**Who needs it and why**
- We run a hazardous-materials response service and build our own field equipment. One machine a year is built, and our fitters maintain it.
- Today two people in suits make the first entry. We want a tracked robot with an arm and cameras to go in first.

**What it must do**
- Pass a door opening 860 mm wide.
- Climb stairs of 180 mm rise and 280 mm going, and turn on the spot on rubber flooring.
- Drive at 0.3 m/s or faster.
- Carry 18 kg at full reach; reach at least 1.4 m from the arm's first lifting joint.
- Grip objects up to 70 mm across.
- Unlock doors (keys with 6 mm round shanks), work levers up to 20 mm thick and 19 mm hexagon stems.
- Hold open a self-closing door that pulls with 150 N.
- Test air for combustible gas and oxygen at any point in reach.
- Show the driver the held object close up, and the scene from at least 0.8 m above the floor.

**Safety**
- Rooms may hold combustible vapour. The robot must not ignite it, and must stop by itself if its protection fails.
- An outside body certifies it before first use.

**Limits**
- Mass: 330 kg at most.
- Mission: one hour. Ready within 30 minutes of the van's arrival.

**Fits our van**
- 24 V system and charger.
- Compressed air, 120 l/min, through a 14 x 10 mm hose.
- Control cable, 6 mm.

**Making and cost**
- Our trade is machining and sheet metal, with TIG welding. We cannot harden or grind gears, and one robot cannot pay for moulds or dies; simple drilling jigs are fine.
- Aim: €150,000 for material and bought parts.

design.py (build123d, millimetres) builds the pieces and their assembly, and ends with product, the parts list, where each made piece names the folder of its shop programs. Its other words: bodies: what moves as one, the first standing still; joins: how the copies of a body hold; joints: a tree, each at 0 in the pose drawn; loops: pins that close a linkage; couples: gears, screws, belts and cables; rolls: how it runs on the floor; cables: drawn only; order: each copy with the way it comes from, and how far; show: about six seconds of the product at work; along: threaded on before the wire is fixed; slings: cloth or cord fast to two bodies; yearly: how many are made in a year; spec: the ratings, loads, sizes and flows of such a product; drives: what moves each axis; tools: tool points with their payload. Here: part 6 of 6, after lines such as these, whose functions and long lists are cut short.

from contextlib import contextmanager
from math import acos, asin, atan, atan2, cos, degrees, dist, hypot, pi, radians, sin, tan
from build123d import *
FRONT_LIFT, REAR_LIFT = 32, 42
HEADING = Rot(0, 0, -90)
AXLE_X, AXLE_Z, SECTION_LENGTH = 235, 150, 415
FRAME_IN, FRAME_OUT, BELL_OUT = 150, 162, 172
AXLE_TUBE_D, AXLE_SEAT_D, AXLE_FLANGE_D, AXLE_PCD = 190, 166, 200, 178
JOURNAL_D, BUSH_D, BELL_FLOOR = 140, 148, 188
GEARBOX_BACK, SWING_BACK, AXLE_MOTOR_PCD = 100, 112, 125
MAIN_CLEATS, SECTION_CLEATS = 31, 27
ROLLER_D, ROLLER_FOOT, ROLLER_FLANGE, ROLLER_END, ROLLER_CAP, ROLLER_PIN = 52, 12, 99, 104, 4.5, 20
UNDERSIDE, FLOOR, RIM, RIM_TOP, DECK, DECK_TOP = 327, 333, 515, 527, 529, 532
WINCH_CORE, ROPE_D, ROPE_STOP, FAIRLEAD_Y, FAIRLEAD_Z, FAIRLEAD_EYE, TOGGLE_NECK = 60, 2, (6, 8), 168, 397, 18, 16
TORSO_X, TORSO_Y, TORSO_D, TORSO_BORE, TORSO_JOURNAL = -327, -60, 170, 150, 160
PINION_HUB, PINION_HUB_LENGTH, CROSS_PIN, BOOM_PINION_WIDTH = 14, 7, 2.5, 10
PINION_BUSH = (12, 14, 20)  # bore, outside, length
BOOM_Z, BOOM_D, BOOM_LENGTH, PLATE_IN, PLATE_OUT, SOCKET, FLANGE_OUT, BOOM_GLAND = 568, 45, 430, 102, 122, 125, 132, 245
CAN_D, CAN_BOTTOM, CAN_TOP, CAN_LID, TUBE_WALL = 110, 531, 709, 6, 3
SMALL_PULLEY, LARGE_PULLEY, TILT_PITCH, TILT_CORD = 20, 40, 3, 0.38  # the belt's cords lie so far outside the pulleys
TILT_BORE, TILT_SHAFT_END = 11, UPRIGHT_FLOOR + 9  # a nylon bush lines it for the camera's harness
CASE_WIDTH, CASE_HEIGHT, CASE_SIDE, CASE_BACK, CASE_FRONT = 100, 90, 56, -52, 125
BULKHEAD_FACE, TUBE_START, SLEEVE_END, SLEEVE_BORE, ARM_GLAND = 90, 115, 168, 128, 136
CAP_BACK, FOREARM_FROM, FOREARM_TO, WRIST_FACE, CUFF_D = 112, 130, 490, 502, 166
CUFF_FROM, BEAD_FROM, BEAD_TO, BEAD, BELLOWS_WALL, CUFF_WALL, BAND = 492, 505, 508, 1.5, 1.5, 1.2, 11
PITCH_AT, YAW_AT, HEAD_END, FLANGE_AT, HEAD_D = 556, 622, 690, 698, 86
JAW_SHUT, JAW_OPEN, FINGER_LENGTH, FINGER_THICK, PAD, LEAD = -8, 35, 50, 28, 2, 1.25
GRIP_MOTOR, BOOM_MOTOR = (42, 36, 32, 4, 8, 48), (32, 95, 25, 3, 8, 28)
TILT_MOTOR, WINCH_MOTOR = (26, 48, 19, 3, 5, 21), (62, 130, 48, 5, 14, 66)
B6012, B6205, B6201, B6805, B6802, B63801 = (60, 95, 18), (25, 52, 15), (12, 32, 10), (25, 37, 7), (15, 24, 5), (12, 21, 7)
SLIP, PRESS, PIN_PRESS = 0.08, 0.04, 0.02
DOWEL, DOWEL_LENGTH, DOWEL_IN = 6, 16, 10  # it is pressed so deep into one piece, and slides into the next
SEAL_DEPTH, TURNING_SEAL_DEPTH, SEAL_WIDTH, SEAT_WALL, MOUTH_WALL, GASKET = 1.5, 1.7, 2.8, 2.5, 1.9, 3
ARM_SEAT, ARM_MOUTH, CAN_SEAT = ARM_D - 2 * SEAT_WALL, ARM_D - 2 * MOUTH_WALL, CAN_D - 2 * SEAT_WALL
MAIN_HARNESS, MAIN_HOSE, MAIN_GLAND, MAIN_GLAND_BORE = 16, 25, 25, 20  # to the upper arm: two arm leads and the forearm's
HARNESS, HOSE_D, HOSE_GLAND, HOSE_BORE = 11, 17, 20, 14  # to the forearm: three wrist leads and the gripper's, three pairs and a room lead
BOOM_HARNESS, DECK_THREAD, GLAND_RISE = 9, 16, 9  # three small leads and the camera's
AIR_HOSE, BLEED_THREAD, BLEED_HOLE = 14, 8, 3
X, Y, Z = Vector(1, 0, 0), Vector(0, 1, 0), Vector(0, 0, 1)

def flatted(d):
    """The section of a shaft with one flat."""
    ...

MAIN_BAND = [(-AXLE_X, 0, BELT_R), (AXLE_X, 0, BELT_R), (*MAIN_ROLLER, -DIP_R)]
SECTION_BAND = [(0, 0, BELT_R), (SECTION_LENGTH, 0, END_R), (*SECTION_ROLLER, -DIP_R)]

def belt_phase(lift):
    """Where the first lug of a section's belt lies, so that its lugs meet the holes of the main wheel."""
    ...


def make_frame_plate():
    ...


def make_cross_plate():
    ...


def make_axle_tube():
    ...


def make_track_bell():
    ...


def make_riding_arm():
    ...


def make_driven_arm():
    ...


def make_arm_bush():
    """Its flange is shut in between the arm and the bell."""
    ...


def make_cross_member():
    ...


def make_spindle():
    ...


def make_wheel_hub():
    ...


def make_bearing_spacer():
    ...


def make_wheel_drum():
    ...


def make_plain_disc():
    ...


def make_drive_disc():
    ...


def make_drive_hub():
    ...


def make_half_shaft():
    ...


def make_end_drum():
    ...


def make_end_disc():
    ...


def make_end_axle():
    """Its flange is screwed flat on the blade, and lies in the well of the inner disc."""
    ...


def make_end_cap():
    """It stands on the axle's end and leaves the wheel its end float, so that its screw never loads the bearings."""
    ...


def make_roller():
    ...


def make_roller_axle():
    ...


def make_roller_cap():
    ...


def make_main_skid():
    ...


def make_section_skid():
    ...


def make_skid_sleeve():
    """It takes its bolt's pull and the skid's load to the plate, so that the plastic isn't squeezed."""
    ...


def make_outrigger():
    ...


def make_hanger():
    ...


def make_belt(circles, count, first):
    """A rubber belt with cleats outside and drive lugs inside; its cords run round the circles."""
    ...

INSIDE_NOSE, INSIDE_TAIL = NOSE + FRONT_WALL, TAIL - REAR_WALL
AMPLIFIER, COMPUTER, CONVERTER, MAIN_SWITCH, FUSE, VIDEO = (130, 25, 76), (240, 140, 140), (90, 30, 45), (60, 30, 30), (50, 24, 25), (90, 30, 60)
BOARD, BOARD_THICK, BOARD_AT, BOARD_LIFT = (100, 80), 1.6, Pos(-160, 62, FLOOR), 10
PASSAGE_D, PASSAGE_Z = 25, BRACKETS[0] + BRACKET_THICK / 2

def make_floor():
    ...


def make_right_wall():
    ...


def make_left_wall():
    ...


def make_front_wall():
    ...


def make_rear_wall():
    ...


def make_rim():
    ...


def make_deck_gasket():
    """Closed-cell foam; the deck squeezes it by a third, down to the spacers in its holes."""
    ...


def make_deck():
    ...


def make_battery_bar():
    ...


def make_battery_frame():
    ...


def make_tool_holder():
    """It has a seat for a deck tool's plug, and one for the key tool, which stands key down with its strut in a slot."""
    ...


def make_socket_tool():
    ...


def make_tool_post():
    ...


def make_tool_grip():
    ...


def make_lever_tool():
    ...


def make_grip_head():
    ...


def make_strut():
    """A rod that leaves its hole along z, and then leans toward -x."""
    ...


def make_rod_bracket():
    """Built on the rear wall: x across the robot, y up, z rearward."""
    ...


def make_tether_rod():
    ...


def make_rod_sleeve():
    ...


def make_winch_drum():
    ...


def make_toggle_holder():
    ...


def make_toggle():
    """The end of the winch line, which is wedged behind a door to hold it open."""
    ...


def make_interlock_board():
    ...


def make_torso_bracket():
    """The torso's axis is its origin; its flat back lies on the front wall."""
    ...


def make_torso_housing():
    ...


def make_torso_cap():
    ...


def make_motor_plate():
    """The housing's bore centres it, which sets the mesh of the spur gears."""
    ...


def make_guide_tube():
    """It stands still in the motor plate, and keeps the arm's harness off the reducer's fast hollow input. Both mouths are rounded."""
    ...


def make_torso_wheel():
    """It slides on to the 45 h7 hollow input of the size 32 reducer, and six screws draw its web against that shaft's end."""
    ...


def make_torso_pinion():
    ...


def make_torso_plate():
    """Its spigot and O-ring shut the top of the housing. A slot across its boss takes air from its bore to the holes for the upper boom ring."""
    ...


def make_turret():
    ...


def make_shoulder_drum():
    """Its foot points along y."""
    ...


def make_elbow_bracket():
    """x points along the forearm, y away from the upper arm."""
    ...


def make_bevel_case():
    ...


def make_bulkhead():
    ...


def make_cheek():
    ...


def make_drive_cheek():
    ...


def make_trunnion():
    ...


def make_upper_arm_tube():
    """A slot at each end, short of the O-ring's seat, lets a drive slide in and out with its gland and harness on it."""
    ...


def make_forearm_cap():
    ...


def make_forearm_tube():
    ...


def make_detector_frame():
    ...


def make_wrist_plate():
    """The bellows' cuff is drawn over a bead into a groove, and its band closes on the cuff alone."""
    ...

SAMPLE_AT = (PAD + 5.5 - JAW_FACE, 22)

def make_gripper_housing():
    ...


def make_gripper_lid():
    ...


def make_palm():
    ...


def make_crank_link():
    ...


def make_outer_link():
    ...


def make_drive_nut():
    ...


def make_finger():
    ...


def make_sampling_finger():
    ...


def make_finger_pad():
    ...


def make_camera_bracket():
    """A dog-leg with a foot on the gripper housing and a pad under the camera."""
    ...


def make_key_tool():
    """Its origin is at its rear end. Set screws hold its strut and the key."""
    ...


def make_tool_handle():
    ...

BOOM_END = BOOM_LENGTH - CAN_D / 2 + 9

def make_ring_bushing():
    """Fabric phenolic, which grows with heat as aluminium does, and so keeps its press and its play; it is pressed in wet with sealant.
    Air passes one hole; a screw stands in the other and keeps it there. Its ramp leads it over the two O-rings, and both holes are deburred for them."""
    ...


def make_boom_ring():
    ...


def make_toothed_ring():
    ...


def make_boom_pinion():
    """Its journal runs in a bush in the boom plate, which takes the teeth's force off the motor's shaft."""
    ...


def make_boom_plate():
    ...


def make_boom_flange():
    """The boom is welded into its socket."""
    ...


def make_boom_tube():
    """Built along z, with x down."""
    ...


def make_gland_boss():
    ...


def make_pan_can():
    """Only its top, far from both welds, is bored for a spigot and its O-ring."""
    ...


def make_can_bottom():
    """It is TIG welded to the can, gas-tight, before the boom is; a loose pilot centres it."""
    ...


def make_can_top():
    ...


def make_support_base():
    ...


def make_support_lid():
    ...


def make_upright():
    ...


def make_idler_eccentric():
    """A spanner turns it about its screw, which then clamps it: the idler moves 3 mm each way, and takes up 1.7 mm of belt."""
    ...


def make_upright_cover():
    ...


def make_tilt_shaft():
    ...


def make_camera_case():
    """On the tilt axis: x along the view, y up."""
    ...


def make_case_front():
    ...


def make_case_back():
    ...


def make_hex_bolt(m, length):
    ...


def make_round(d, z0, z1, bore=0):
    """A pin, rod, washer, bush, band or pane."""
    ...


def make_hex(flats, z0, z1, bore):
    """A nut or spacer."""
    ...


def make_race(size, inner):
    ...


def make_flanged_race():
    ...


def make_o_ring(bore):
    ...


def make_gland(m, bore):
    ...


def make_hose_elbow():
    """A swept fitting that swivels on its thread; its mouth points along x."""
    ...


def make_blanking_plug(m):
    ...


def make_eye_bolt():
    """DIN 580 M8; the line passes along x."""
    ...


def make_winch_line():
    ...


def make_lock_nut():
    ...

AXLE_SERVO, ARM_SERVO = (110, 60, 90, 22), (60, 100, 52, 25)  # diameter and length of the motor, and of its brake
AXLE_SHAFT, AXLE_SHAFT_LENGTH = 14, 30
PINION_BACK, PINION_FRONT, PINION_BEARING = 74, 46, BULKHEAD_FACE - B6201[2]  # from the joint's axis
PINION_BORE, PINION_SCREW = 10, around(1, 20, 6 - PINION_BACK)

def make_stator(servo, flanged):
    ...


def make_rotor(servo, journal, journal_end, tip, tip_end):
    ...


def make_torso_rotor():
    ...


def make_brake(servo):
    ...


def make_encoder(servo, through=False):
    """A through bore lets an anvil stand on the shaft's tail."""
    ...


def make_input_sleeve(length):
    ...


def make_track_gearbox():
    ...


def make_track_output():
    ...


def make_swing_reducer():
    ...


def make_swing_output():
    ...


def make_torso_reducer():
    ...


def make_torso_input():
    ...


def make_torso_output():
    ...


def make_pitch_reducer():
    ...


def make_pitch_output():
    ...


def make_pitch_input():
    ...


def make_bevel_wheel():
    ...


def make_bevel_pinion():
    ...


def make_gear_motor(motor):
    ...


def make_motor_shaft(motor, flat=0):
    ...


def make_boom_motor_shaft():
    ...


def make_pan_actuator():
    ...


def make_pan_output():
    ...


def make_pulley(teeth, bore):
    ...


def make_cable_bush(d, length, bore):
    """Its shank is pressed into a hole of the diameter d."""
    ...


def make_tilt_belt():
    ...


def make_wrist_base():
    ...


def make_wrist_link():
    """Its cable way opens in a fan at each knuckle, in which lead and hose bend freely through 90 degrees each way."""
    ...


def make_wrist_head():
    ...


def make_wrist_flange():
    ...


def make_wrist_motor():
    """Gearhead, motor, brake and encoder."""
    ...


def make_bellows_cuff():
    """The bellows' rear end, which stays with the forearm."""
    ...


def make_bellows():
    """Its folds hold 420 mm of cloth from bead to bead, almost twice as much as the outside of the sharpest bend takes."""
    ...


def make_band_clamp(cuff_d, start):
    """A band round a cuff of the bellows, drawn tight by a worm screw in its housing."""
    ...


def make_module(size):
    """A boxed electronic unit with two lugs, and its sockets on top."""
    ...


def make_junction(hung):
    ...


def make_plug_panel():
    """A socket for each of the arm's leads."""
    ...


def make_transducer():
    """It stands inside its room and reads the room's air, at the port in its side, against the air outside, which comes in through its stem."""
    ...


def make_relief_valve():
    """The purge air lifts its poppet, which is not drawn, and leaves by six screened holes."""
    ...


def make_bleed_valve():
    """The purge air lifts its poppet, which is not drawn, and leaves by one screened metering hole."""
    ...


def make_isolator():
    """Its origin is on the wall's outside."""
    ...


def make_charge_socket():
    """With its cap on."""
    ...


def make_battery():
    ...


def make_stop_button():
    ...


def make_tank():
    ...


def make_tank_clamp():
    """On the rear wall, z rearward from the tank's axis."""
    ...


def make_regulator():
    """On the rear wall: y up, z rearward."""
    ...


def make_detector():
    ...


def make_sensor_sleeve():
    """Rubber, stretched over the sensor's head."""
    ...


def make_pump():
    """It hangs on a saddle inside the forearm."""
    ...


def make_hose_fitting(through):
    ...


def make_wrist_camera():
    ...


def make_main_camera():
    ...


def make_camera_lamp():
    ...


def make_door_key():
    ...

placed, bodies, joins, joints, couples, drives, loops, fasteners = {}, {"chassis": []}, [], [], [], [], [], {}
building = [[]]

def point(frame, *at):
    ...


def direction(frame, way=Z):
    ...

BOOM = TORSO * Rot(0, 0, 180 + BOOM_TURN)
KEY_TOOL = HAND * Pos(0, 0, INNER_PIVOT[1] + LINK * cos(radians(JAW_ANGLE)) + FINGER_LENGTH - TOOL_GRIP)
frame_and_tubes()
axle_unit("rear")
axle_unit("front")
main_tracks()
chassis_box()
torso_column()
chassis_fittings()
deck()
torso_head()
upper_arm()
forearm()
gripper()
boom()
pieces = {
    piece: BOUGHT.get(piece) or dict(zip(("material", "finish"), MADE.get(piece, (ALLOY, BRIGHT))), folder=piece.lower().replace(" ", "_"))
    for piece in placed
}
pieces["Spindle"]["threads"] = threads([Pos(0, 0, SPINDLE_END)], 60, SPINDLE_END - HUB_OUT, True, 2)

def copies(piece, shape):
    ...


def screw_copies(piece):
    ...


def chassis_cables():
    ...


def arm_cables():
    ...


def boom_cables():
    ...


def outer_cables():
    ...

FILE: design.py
# Electrics. Two 12 V 42 Ah batteries in series give 24 V. The isolator in the right wall opens their minus lead. They are charged through
# the socket in the front wall and the 20 A fuse, with shop air on: the charger runs only while the relief valve's second contact,
# on the socket's pilot pins, proves 25 l/min through the chassis.
# - 24 V, 100 A at most: the 125 A fuse, main switch, the bus over the 15 amplifiers, isolator, and back to the battery. Each amplifier is set
#   to the weakest of its motor, gearing and pieces, so that a stall gives no more than the drive's peak torque, and after 2 s its rated one:
#     amplifier     axis                      rated, peak A   fuse A   phases mm2
#     1, 9          front, rear track motor   29, 58          40       6
#     2, 10         front, rear section       15.2, 37        25       2.5
#     3             torso                     6, 13           10       2.5
#     4, 5          shoulder, elbow           16.3, 23.6      20       2.5
#     6 to 8 small  wrist pitch, yaw, roll    3, 4.5          5        0.5
#     11 small      gripper                   1.6, 1.9        2        0.25
#     12 small      boom                      1.6, 2          3        0.25
#     13 small      pan                       1, 2.6          2        0.25
#     14 small      tilt                      0.4, 0.55       1        0.25
#     15 small      winch                     2.5, 5          5        0.5
#   A lead carries its motor's phases, brake and encoder: to the arm's plug panel, or the plug block of the front axle, rear axle or boom.
#   An amplifier without power lets its brake fall in.
# - 24 V behind the 1 A fuse: the interlock board. It feeds the five pressure transducers with 5 V and compares each with 250 Pa, and it reads
#   the flow contacts of the relief valve and the four bleed valves in series. Its timer counts while all rooms hold and all five contacts
#   are closed, starts afresh if one opens, and latches after 18 minutes. Nothing else has power before that. A room under 250 Pa, an open
#   lead or the isolator clears the latch, and only a whole new purge sets it again.
# - 12 V 5 A and 5 V 10 A, from two converters behind the 7.5 A fuse, which run only while that latch is set.
#   5 V: computer. 12 V: video switch and, through the arm's panel and the boom's block, two cameras, camera lamp, gas detector and sample pump.
#   From there the video goes to the video switch, the gas reading to the computer, and each room's pressure and flow to the board.
# - The board closes the main switch and lights the stop button only while the latch is set, that button and the one at the operator's station
#   are out, and the computer's watchdog holds the enable line high.
# - Amplifiers, converters and computer stand on the aluminium floor, which takes their heat out.
# Air. Bottle, regulator, chassis; from there through two hoses to the axle tubes, and through the lower bracket to the torso; from the torso
# through the boom rings to the boom, pan can and camera, and through the turret and two hoses to the upper arm, forearm, wrist and gripper.
# At work the bottle holds 500 Pa and every valve is shut, so it cannot purge. For that, 100 l/min of shop air at the regulator's nipple raise
# the chassis to 1.9 kPa, where the relief valve opens; the bleed valves at the four dead ends (axle tubes, gripper, camera) have opened before it,
# and pass 8 to 12 l/min each. At the least flows that close the contacts, 16 minutes send 400 l through the chassis (60 l) and 96 l through
# each branch (the largest, torso and arm, holds 17 l): more than five changes. The relief valve passes more than the regulator can give.
cables = chassis_cables() + arm_cables() + boom_cables() + outer_cables()

# The drilled passages: from the fingertip to its hose, and from the chassis through the torso and the boom rings to the pan can
flows = [
    {"of": "air", "bar": 0.005, "in": point(HEADING * start), "out": point(HEADING * end), "bore": 2}
    for start, end in ((placed["Sampling finger"][0] * Pos(SAMPLE_AT[0], FINGER_LENGTH - 1), placed["Hose fitting"][0] * Pos(0, 0, 8)),
                       (Pos(INSIDE_NOSE - 2, TORSO_Y - 3, PASSAGE_Z + 9), BOOM * Pos(BOOM_END - 5, 12, BOOM_Z)))
]


if __name__ == "__main__":
    assembly = Compound(children=[
        *copies("Frame plate", make_frame_plate()),  # Frame plate
        *copies("Axle tube", make_axle_tube()),  # Axle tube
        *copies("Tube junction", make_junction(True)),  # Tube junction
        *copies("Pressure transducer", make_transducer()),  # Pressure transducer
        *copies("Hose gland", make_gland(MAIN_GLAND, MAIN_GLAND_BORE)),  # Hose gland
        *copies("Bleed valve", make_bleed_valve()),  # Bleed valve
        *copies("Cross plate", make_cross_plate()),  # Cross plate
        *copies("Outrigger", make_outrigger()),  # Outrigger
        *copies("Hanger", make_hanger()),  # Hanger
        *copies("Track gearbox", make_track_gearbox()),  # Track gearbox
        *copies("Track gearbox output", make_track_output()),  # Track gearbox output
        *copies("Track gearbox input", make_input_sleeve(BELL_FLOOR - GEARBOX_BACK - 30)),  # Track gearbox input
        *copies("Axle motor", make_stator(AXLE_SERVO, True)),  # Axle motor
        *copies("Axle rotor", make_rotor(AXLE_SERVO, AXLE_SHAFT, 2, flatted(AXLE_SHAFT), AXLE_SHAFT_LENGTH)),  # Axle rotor
        *copies("Axle brake", make_brake(AXLE_SERVO)),  # Axle brake
        *copies("Axle encoder", make_encoder(AXLE_SERVO)),  # Axle encoder
        *copies("Track bell", make_track_bell()),  # Track bell
        *copies("O-ring 163", make_o_ring(AXLE_SEAT_D - 2 * SEAL_DEPTH)),  # O-ring 163
        *copies("Spindle", make_spindle()),  # Spindle
        *copies("Swing reducer", make_swing_reducer()),  # Swing reducer
        *copies("Swing reducer output", make_swing_output()),  # Swing reducer output
        *copies("Swing reducer input", make_input_sleeve(FRAME_IN - SWING_BACK)),  # Swing reducer input
        *copies("Driven arm", make_driven_arm()),  # Driven arm
        *copies("Cross member", make_cross_member()),  # Cross member
        *copies("Riding arm", make_riding_arm()),  # Riding arm
        *copies("Arm bush", make_arm_bush()),  # Arm bush
        *copies("Wheel hub", make_wheel_hub()),  # Wheel hub
        *copies("Bearing 6012 inner ring", make_race(B6012, True)),  # Bearing 6012 inner ring
        *copies("Bearing 6012 outer ring", make_race(B6012, False)),  # Bearing 6012 outer ring
        *copies("Bearing spacer", make_bearing_spacer()),  # Bearing spacer
        *copies("Lock nut", make_lock_nut()),  # Lock nut
        *copies("Wheel drum", make_wheel_drum()),  # Wheel drum
        *copies("Half shaft", make_half_shaft()),  # Half shaft
        *copies("Drive disc", make_drive_disc()),  # Drive disc
        *copies("Drive hub", make_drive_hub()),  # Drive hub
        *copies("Section skid", make_section_skid()),  # Section skid
        *copies("Skid sleeve", make_skid_sleeve()),  # Skid sleeve
        *copies("Thick washer", make_round(28, 0, 4, 10.5)),  # Thick washer
        *copies("Roller axle", make_roller_axle()),  # Roller axle
        *copies("Roller", make_roller()),  # Roller
        *copies("Roller bush", make_round(ROLLER_PIN + 3 + PRESS, 0, 20, ROLLER_PIN)),  # Roller bush
        *copies("Roller cap", make_roller_cap()),  # Roller cap
        *copies("Large washer", make_round(30, 0, 2.5, 10.5)),  # Large washer
        *copies("End drum", make_end_drum()),  # End drum
        *copies("End disc", make_end_disc()),  # End disc
        *copies("Bearing 6205 inner ring", make_race(B6205, True)),  # Bearing 6205 inner ring
        *copies("Bearing 6205 outer ring", make_race(B6205, False)),  # Bearing 6205 outer ring
        *copies("End axle", make_end_axle()),  # End axle
        *copies("End cap", make_end_cap()),  # End cap
        *copies("Rear belt", make_belt(SECTION_BAND, SECTION_CLEATS, belt_phase(REAR_LIFT))),  # Rear belt
        *copies("Plain disc", make_plain_disc()),  # Plain disc
        *copies("Front belt", make_belt(SECTION_BAND, SECTION_CLEATS, belt_phase(FRONT_LIFT))),  # Front belt
        *copies("Main skid", make_main_skid()),  # Main skid
        *copies("Main belt", make_belt(MAIN_BAND, MAIN_CLEATS, AXLE_X)),  # Main belt
        *copies("Floor", make_floor()),  # Floor
        *copies("Battery frame", make_battery_frame()),  # Battery frame
        *copies("Left wall", make_left_wall()),  # Left wall
        *copies("Right wall", make_right_wall()),  # Right wall
        *copies("Front wall", make_front_wall()),  # Front wall
        *copies("Rear wall", make_rear_wall()),  # Rear wall
        *copies("Rim", make_rim()),  # Rim
        *copies("Relief valve", make_relief_valve()),  # Relief valve
        *copies("Isolator", make_isolator()),  # Isolator
        *copies("Charge socket", make_charge_socket()),  # Charge socket
        *copies("Fairlead", make_eye_bolt()),  # Fairlead
        *copies("Board spacer", make_round(6, 0, BOARD_LIFT, 3.2)),  # Board spacer
        *copies("Interlock board", make_interlock_board()),  # Interlock board
        *copies("Torso bracket", make_torso_bracket()),  # Torso bracket
        *copies("Dowel", make_round(DOWEL, 0, DOWEL_LENGTH)),  # Dowel
        *copies("Toggle holder", make_toggle_holder()),  # Toggle holder
        *copies("Toggle", make_toggle()),  # Toggle
        *copies("Winch motor", make_gear_motor(WINCH_MOTOR)),  # Winch motor
        *copies("Winch motor shaft", make_motor_shaft(WINCH_MOTOR, 12)),  # Winch motor shaft
        *copies("Winch drum", make_winch_drum()),  # Winch drum
        *copies("Winch line", make_winch_line()),  # Winch line
        *copies("Rope stop", make_round(ROPE_STOP[0], 0, ROPE_STOP[1], ROPE_D)),  # Rope stop
        *copies("Air tank", make_tank()),  # Air tank
        *copies("Tank clamp", make_tank_clamp()),  # Tank clamp
        *copies("Regulator", make_regulator()),  # Regulator
        *copies("Gland M12", make_gland(12, 7)),  # Gland M12
        *copies("Air inlet", make_gland(HOSE_GLAND, AIR_HOSE + 0.4)),  # Air inlet
        *copies("Rod bracket", make_rod_bracket()),  # Rod bracket
        *copies("Tether rod", make_tether_rod()),  # Tether rod
        *copies("Rod sleeve", make_rod_sleeve()),  # Rod sleeve
        *copies("Tether grip", make_gland(16, 7)),  # Tether grip
        *copies("Amplifier", make_module(AMPLIFIER)),  # Amplifier
        *copies("Small amplifier", make_module(AMPLIFIER)),  # Small amplifier
        *copies("Computer", make_module(COMPUTER)),  # Computer
        *copies("Converter", make_module(CONVERTER)),  # Converter
        *copies("Main switch", make_module(MAIN_SWITCH)),  # Main switch
        *copies("Main fuse", make_module(FUSE)),  # Main fuse
        *copies("Video switch", make_module(VIDEO)),  # Video switch
        *copies("Junction block", make_junction(False)),  # Junction block
        *copies("Plug panel", make_plug_panel()),  # Plug panel
        *copies("Battery", make_battery()),  # Battery
        *copies("Battery bar", make_battery_bar()),  # Battery bar
        *copies("Battery bolt", make_hex_bolt(6, 180)),  # Battery bolt
        *copies("Deck gasket", make_deck_gasket()),  # Deck gasket
        *copies("Deck spacer", make_round(7, 0, DECK - RIM_TOP, 4.3)),  # Deck spacer
        *copies("Deck", make_deck()),  # Deck
        *copies("Tool holder", make_tool_holder()),  # Tool holder
        *copies("Stop button", make_stop_button()),  # Stop button
        *copies("Gland M16", make_gland(DECK_THREAD, BOOM_HARNESS + 1)),  # Gland M16
        *copies("Thin nut M16", make_hex(24, 0, 8, DECK_THREAD)),  # Thin nut M16
        *copies("Socket tool", make_socket_tool()),  # Socket tool
        *copies("Tool post", make_tool_post()),  # Tool post
        *copies("Tool grip", make_tool_grip()),  # Tool grip
        *copies("Lever tool", make_lever_tool()),  # Lever tool
        *copies("Grip head", make_grip_head()),  # Grip head
        *copies("Strut", make_strut()),  # Strut
        *copies("Torso housing", make_torso_housing()),  # Torso housing
        *copies("Torso reducer", make_torso_reducer()),  # Torso reducer
        *copies("Torso reducer output", make_torso_output()),  # Torso reducer output

        *copies("Torso reducer input", make_torso_input()),  # Torso reducer input
        *copies("Torso wheel", make_torso_wheel()),  # Torso wheel
        *copies("Motor plate", make_motor_plate()),  # Motor plate
        *copies("Guide tube", make_guide_tube()),  # Guide tube
        *copies("Arm motor", make_stator(ARM_SERVO, False)),  # Arm motor
        *copies("Torso rotor", make_torso_rotor()),  # Torso rotor
        *copies("Arm brake", make_brake(ARM_SERVO)),  # Arm brake
        *copies("Arm encoder", make_encoder(ARM_SERVO, through=True)),  # Arm encoder
        *copies("Torso pinion", make_torso_pinion()),  # Torso pinion
        *copies("Cross pin", make_round(CROSS_PIN, 0, PINION_HUB)),  # Cross pin
        *copies("Torso cap", make_torso_cap()),  # Torso cap
        *copies("O-ring 147", make_o_ring(TORSO_BORE - 2 * SEAL_DEPTH)),  # O-ring 147
        *copies("O-ring 156", make_o_ring(156)),  # O-ring 156
        *copies("Ring bushing", make_ring_bushing()),  # Ring bushing
        *copies("Boom ring", make_boom_ring()),  # Boom ring
        *copies("Toothed ring", make_toothed_ring()),  # Toothed ring
        *copies("Torso plate", make_torso_plate()),  # Torso plate
        *copies("Turret", make_turret()),  # Turret
        *copies("Shoulder drum", make_shoulder_drum()),  # Shoulder drum
        *copies("Upper arm tube", make_upper_arm_tube()),  # Upper arm tube
        *copies("Bulkhead", make_bulkhead()),  # Bulkhead
        *copies("O-ring 142", make_o_ring(ARM_SEAT - 2 * SEAL_DEPTH)),  # O-ring 142
        *copies("Blanking plug M20", make_blanking_plug(HOSE_GLAND)),  # Blanking plug M20
        *copies("Blanking plug M25", make_blanking_plug(MAIN_GLAND)),  # Blanking plug M25
        *copies("Pitch rotor", make_rotor(ARM_SERVO, B6201[0], TUBE_START - PINION_BACK, flatted(PINION_BORE), TUBE_START - PINION_FRONT - 3)),  # Pitch rotor
        *copies("Bearing 6201 inner ring", make_race(B6201, True)),  # Bearing 6201 inner ring
        *copies("Bearing 6201 outer ring", make_race(B6201, False)),  # Bearing 6201 outer ring
        *copies("Bevel pinion", make_bevel_pinion()),  # Bevel pinion
        *copies("Bevel case", make_bevel_case()),  # Bevel case
        *copies("Pitch reducer", make_pitch_reducer()),  # Pitch reducer
        *copies("Pitch reducer output", make_pitch_output()),  # Pitch reducer output
        *copies("Pitch reducer input", make_pitch_input()),  # Pitch reducer input
        *copies("Bevel wheel", make_bevel_wheel()),  # Bevel wheel
        *copies("Washer M8", make_round(24, 0, 1.6, 8.4)),  # Washer M8
        *copies("Drive cheek", make_drive_cheek()),  # Drive cheek
        *copies("Cheek", make_cheek()),  # Cheek
        *copies("Hose elbow", make_hose_elbow()),  # Hose elbow
        *copies("Bearing 6805 inner ring", make_race(B6805, True)),  # Bearing 6805 inner ring
        *copies("Bearing 6805 outer ring", make_race(B6805, False)),  # Bearing 6805 outer ring
        *copies("Trunnion", make_trunnion()),  # Trunnion
        *copies("Elbow bracket", make_elbow_bracket()),  # Elbow bracket
        *copies("Forearm cap", make_forearm_cap()),  # Forearm cap
        *copies("Forearm tube", make_forearm_tube()),  # Forearm tube
        *copies("Detector frame", make_detector_frame()),  # Detector frame
        *copies("Sample pump", make_pump()),  # Sample pump
        *copies("Gas detector", make_detector()),  # Gas detector
        *copies("Sensor sleeve", make_sensor_sleeve()),  # Sensor sleeve
        *copies("Wrist plate", make_wrist_plate()),  # Wrist plate
        *copies("Wrist base", make_wrist_base()),  # Wrist base
        *copies("Wrist link", make_wrist_link()),  # Wrist link
        *copies("Wrist head", make_wrist_head()),  # Wrist head
        *copies("Wrist flange", make_wrist_flange()),  # Wrist flange
        *copies("Wrist motor", make_wrist_motor()),  # Wrist motor
        *copies("Bellows", make_bellows()),  # Bellows
        *copies("Bellows cuff", make_bellows_cuff()),  # Bellows cuff
        *copies("Rear band clamp", make_band_clamp(CUFF_D, CUFF_FROM + 0.4)),  # Rear band clamp
        *copies("Front band clamp", make_band_clamp(HEAD_D, HEAD_END - BAND - 2)),  # Front band clamp
        *copies("Gripper housing", make_gripper_housing()),  # Gripper housing
        *copies("Gripper lid", make_gripper_lid()),  # Gripper lid
        *copies("Bulkhead fitting", make_hose_fitting(True)),  # Bulkhead fitting
        *copies("Gripper motor", make_gear_motor(GRIP_MOTOR)),  # Gripper motor
        *copies("Gripper motor shaft", make_motor_shaft(GRIP_MOTOR)),  # Gripper motor shaft
        *copies("Drive nut", make_drive_nut()),  # Drive nut
        *copies("Palm", make_palm()),  # Palm
        *copies("Crank link", make_crank_link()),  # Crank link
        *copies("Link pin", make_round(5, 0, FINGER_THICK)),  # Link pin
        *copies("Outer link", make_outer_link()),  # Outer link
        *copies("Sampling finger", make_sampling_finger()),  # Sampling finger
        *copies("Finger pad", make_finger_pad()),  # Finger pad
        *copies("Hose fitting", make_hose_fitting(False)),  # Hose fitting
        *copies("Finger", make_finger()),  # Finger
        *copies("Camera bracket", make_camera_bracket()),  # Camera bracket
        *copies("Wrist camera", make_wrist_camera()),  # Wrist camera
        *copies("Key tool", make_key_tool()),  # Key tool
        *copies("Tool handle", make_tool_handle()),  # Tool handle
        *copies("Door key", make_door_key()),  # Door key
        *copies("Boom plate", make_boom_plate()),  # Boom plate
        *copies("Pinion bush", make_round(PINION_BUSH[1] + PRESS, 0, PINION_BUSH[2], PINION_BUSH[0])),  # Pinion bush
        *copies("Boom flange", make_boom_flange()),  # Boom flange
        *copies("Boom motor", make_gear_motor(BOOM_MOTOR)),  # Boom motor
        *copies("Boom motor shaft", make_boom_motor_shaft()),  # Boom motor shaft
        *copies("Boom pinion", make_boom_pinion()),  # Boom pinion
        *copies("Pan can", make_pan_can()),  # Pan can
        *copies("Boom tube", make_boom_tube()),  # Boom tube
        *copies("Gland boss", make_gland_boss()),  # Gland boss
        *copies("Can bottom", make_can_bottom()),  # Can bottom
        *copies("O-ring 102", make_o_ring(CAN_SEAT - 2 * SEAL_DEPTH)),  # O-ring 102
        *copies("Can top", make_can_top()),  # Can top
        *copies("Pan actuator", make_pan_actuator()),  # Pan actuator
        *copies("Pan actuator output", make_pan_output()),  # Pan actuator output
        *copies("Support base", make_support_base()),  # Support base
        *copies("Support lid", make_support_lid()),  # Support lid
        *copies("Upright", make_upright()),  # Upright
        *copies("Tilt motor", make_gear_motor(TILT_MOTOR)),  # Tilt motor
        *copies("Tilt motor shaft", make_motor_shaft(TILT_MOTOR)),  # Tilt motor shaft
        *copies("Bearing F6802 inner ring", make_race(B6802, True)),  # Bearing F6802 inner ring
        *copies("Bearing F6802 outer ring", make_flanged_race()),  # Bearing F6802 outer ring
        *copies("Camera case", make_camera_case()),  # Camera case
        *copies("Case bush", make_cable_bush(TILT_BORE, TILT_SHAFT_END - CASE_SIDE + TUBE_WALL, 9)),  # Case bush
        *copies("Tilt shaft", make_tilt_shaft()),  # Tilt shaft
        *copies("Camera lamp", make_camera_lamp()),  # Camera lamp
        *copies("Thin nut M8", make_hex(13, 0, 4, 8)),  # Thin nut M8
        *copies("Main camera", make_main_camera()),  # Main camera
        *copies("Case front", make_case_front()),  # Case front
        *copies("Camera window", make_round(60, 1, 4)),  # Camera window
        *copies("Case back", make_case_back()),  # Case back
        *copies("Small pulley", make_pulley(SMALL_PULLEY, TILT_MOTOR[4])),  # Small pulley
        *copies("Large pulley", make_pulley(LARGE_PULLEY, B6802[0])),  # Large pulley
        *copies("Tilt belt", make_tilt_belt()),  # Tilt belt
        *copies("Idler eccentric", make_idler_eccentric()),  # Idler eccentric
        *copies("Bearing 63801 inner ring", make_race(B63801, True)),  # Bearing 63801 inner ring
        *copies("Bearing 63801 outer ring", make_race(B63801, False)),  # Bearing 63801 outer ring
        *copies("Upright cover", make_upright_cover()),  # Upright cover
        *screw_copies("Button screw M4x12"),  # Button screw M4x12
        *screw_copies("Cap screw M6x25"),  # Cap screw M6x25
        *screw_copies("Cap screw M8x30"),  # Cap screw M8x30
        *screw_copies("Cap screw M8x35"),  # Cap screw M8x35
        *screw_copies("Cap screw M8x20"),  # Cap screw M8x20
        *screw_copies("Cap screw M10x40"),  # Cap screw M10x40
        *screw_copies("Sunk screw M6x35"),  # Sunk screw M6x35
        *screw_copies("Cap screw M10x50"),  # Cap screw M10x50
        *screw_copies("Sunk screw M10x55"),  # Sunk screw M10x55
        *screw_copies("Sunk screw M8x20"),  # Sunk screw M8x20
        *screw_copies("Sunk screw M6x16"),  # Sunk screw M6x16
        *screw_copies("Hex bolt M10x110"),  # Hex bolt M10x110
        *screw_copies("Hex bolt M10x20"),  # Hex bolt M10x20
        *screw_copies("Set screw M6x30"),  # Set screw M6x30
        *screw_copies("Sunk screw M8x30"),  # Sunk screw M8x30
        *screw_copies("Sunk screw M10x30"),  # Sunk screw M10x30
        *screw_copies("Cap screw M6x20"),  # Cap screw M6x20
        *screw_copies("Sunk screw M8x25"),  # Sunk screw M8x25
        *screw_copies("Cap screw M5x50"),  # Cap screw M5x50
        *screw_copies("Sunk screw M5x20"),  # Sunk screw M5x20
        *screw_copies("Cap screw M8x25"),  # Cap screw M8x25
        *screw_copies("Sunk screw M4x16"),  # Sunk screw M4x16
        *screw_copies("Cap screw M3x16"),  # Cap screw M3x16
        *screw_copies("Set screw M6x10"),  # Set screw M6x10
        *screw_copies("Cap screw M6x16"),  # Cap screw M6x16
        *screw_copies("Set screw M6x8"),  # Set screw M6x8
        *screw_copies("Cap screw M4x8"),  # Cap screw M4x8
        *screw_copies("Cap screw M4x25"),  # Cap screw M4x25
        *screw_copies("Button screw M5x12"),  # Button screw M5x12
        *screw_copies("Sunk screw M6x60"),  # Sunk screw M6x60
        *screw_copies("Sunk screw M6x30"),  # Sunk screw M6x30
        *screw_copies("Set screw M4x10"),  # Set screw M4x10
        *screw_copies("Sunk screw M4x20"),  # Sunk screw M4x20
        *screw_copies("Sunk screw M8x40"),  # Sunk screw M8x40
        *screw_copies("Cap screw M8x45"),  # Cap screw M8x45
        *screw_copies("Button screw M4x10"),  # Button screw M4x10
        *screw_copies("Sunk screw M5x35"),  # Sunk screw M5x35
        *screw_copies("Set screw M4x5"),  # Set screw M4x5
        *screw_copies("Cap screw M6x35"),  # Cap screw M6x35
        *screw_copies("Button screw M8x12"),  # Button screw M8x12
        *screw_copies("Sunk screw M6x22"),  # Sunk screw M6x22
        *screw_copies("Button screw M5x10"),  # Button screw M5x10
        *screw_copies("Button screw M3x10"),  # Button screw M3x10
        *screw_copies("Sunk screw M6x14"),  # Sunk screw M6x14
        *screw_copies("Cap screw M4x16"),  # Cap screw M4x16
        *screw_copies("Button screw M3x12"),  # Button screw M3x12
        *screw_copies("Set screw M5x5"),  # Set screw M5x5
        *screw_copies("Set screw M4x4"),  # Set screw M4x4
        *screw_copies("Sunk screw M3x25"),  # Sunk screw M3x25
        *screw_copies("Sunk screw M4x12"),  # Sunk screw M4x12
        *screw_copies("Sunk screw M3x10"),  # Sunk screw M3x10
        *screw_copies("Cap screw M6x40"),  # Cap screw M6x40
        *screw_copies("Button screw M3x8"),  # Button screw M3x8
        *screw_copies("Sunk screw M3x16"),  # Sunk screw M3x16
        *screw_copies("Cap screw M4x20"),  # Cap screw M4x20
        *screw_copies("Sunk screw M3x8"),  # Sunk screw M3x8
        *screw_copies("Cap screw M3x20"),  # Cap screw M3x20
    ])

product = {
    "name": "III hazardous materials response robot",
    "yearly": 1,
    "pieces": pieces,
    "bodies": bodies,
    "joins": joins,
    "joints": joints,
    "couples": couples,
    "loops": loops,
    "drives": drives,
    "slings": [["Bellows-1", "elbow", "wrist yaw"]],
    "rolls": {"along": direction(Pos(), -X), "wheels": [["left track", "Wheel drum-1"], ["right track", "Wheel drum-3"]], "driven_by": "left track"},  # it runs on six belts, and steers by the difference of its two sides
    "tools": [{"on": "Gripper housing-1", "at": point(HEADING * KEY_TOOL), "payload_kg": 18}],
    "cables": cables,
    "order": building[0],
    "show": [
        {"move": {"left track": 120, "right track": -120, "front section": -32, "rear section": -42}, "seconds": 1.3},
        {"move": {"shoulder": 45, "elbow": 45, "torso": 25, "wrist pitch": -22, "boom": -40, "pan": 60, "tilt": 20}, "seconds": 1.5},
        {"move": {"wrist roll": 180, "wrist yaw": 12, "winch": 360}, "seconds": 1.1},
        {"move": {"grip": -1600}, "seconds": 0.5},
        {"move": {"grip": 0}, "seconds": 0.4},
        {"move": {entry["joint"]: 0 for entry in drives if not entry["joint"].endswith(("track", "section"))}, "seconds": 1},
        {"move": {"left track": 0, "right track": 0, "front section": 0, "rear section": 0}, "seconds": 0.7},  # the sections rise only once the arm is back
    ],
    "spec": {"grams": 275000, "volts": 24, "flows": flows},
}
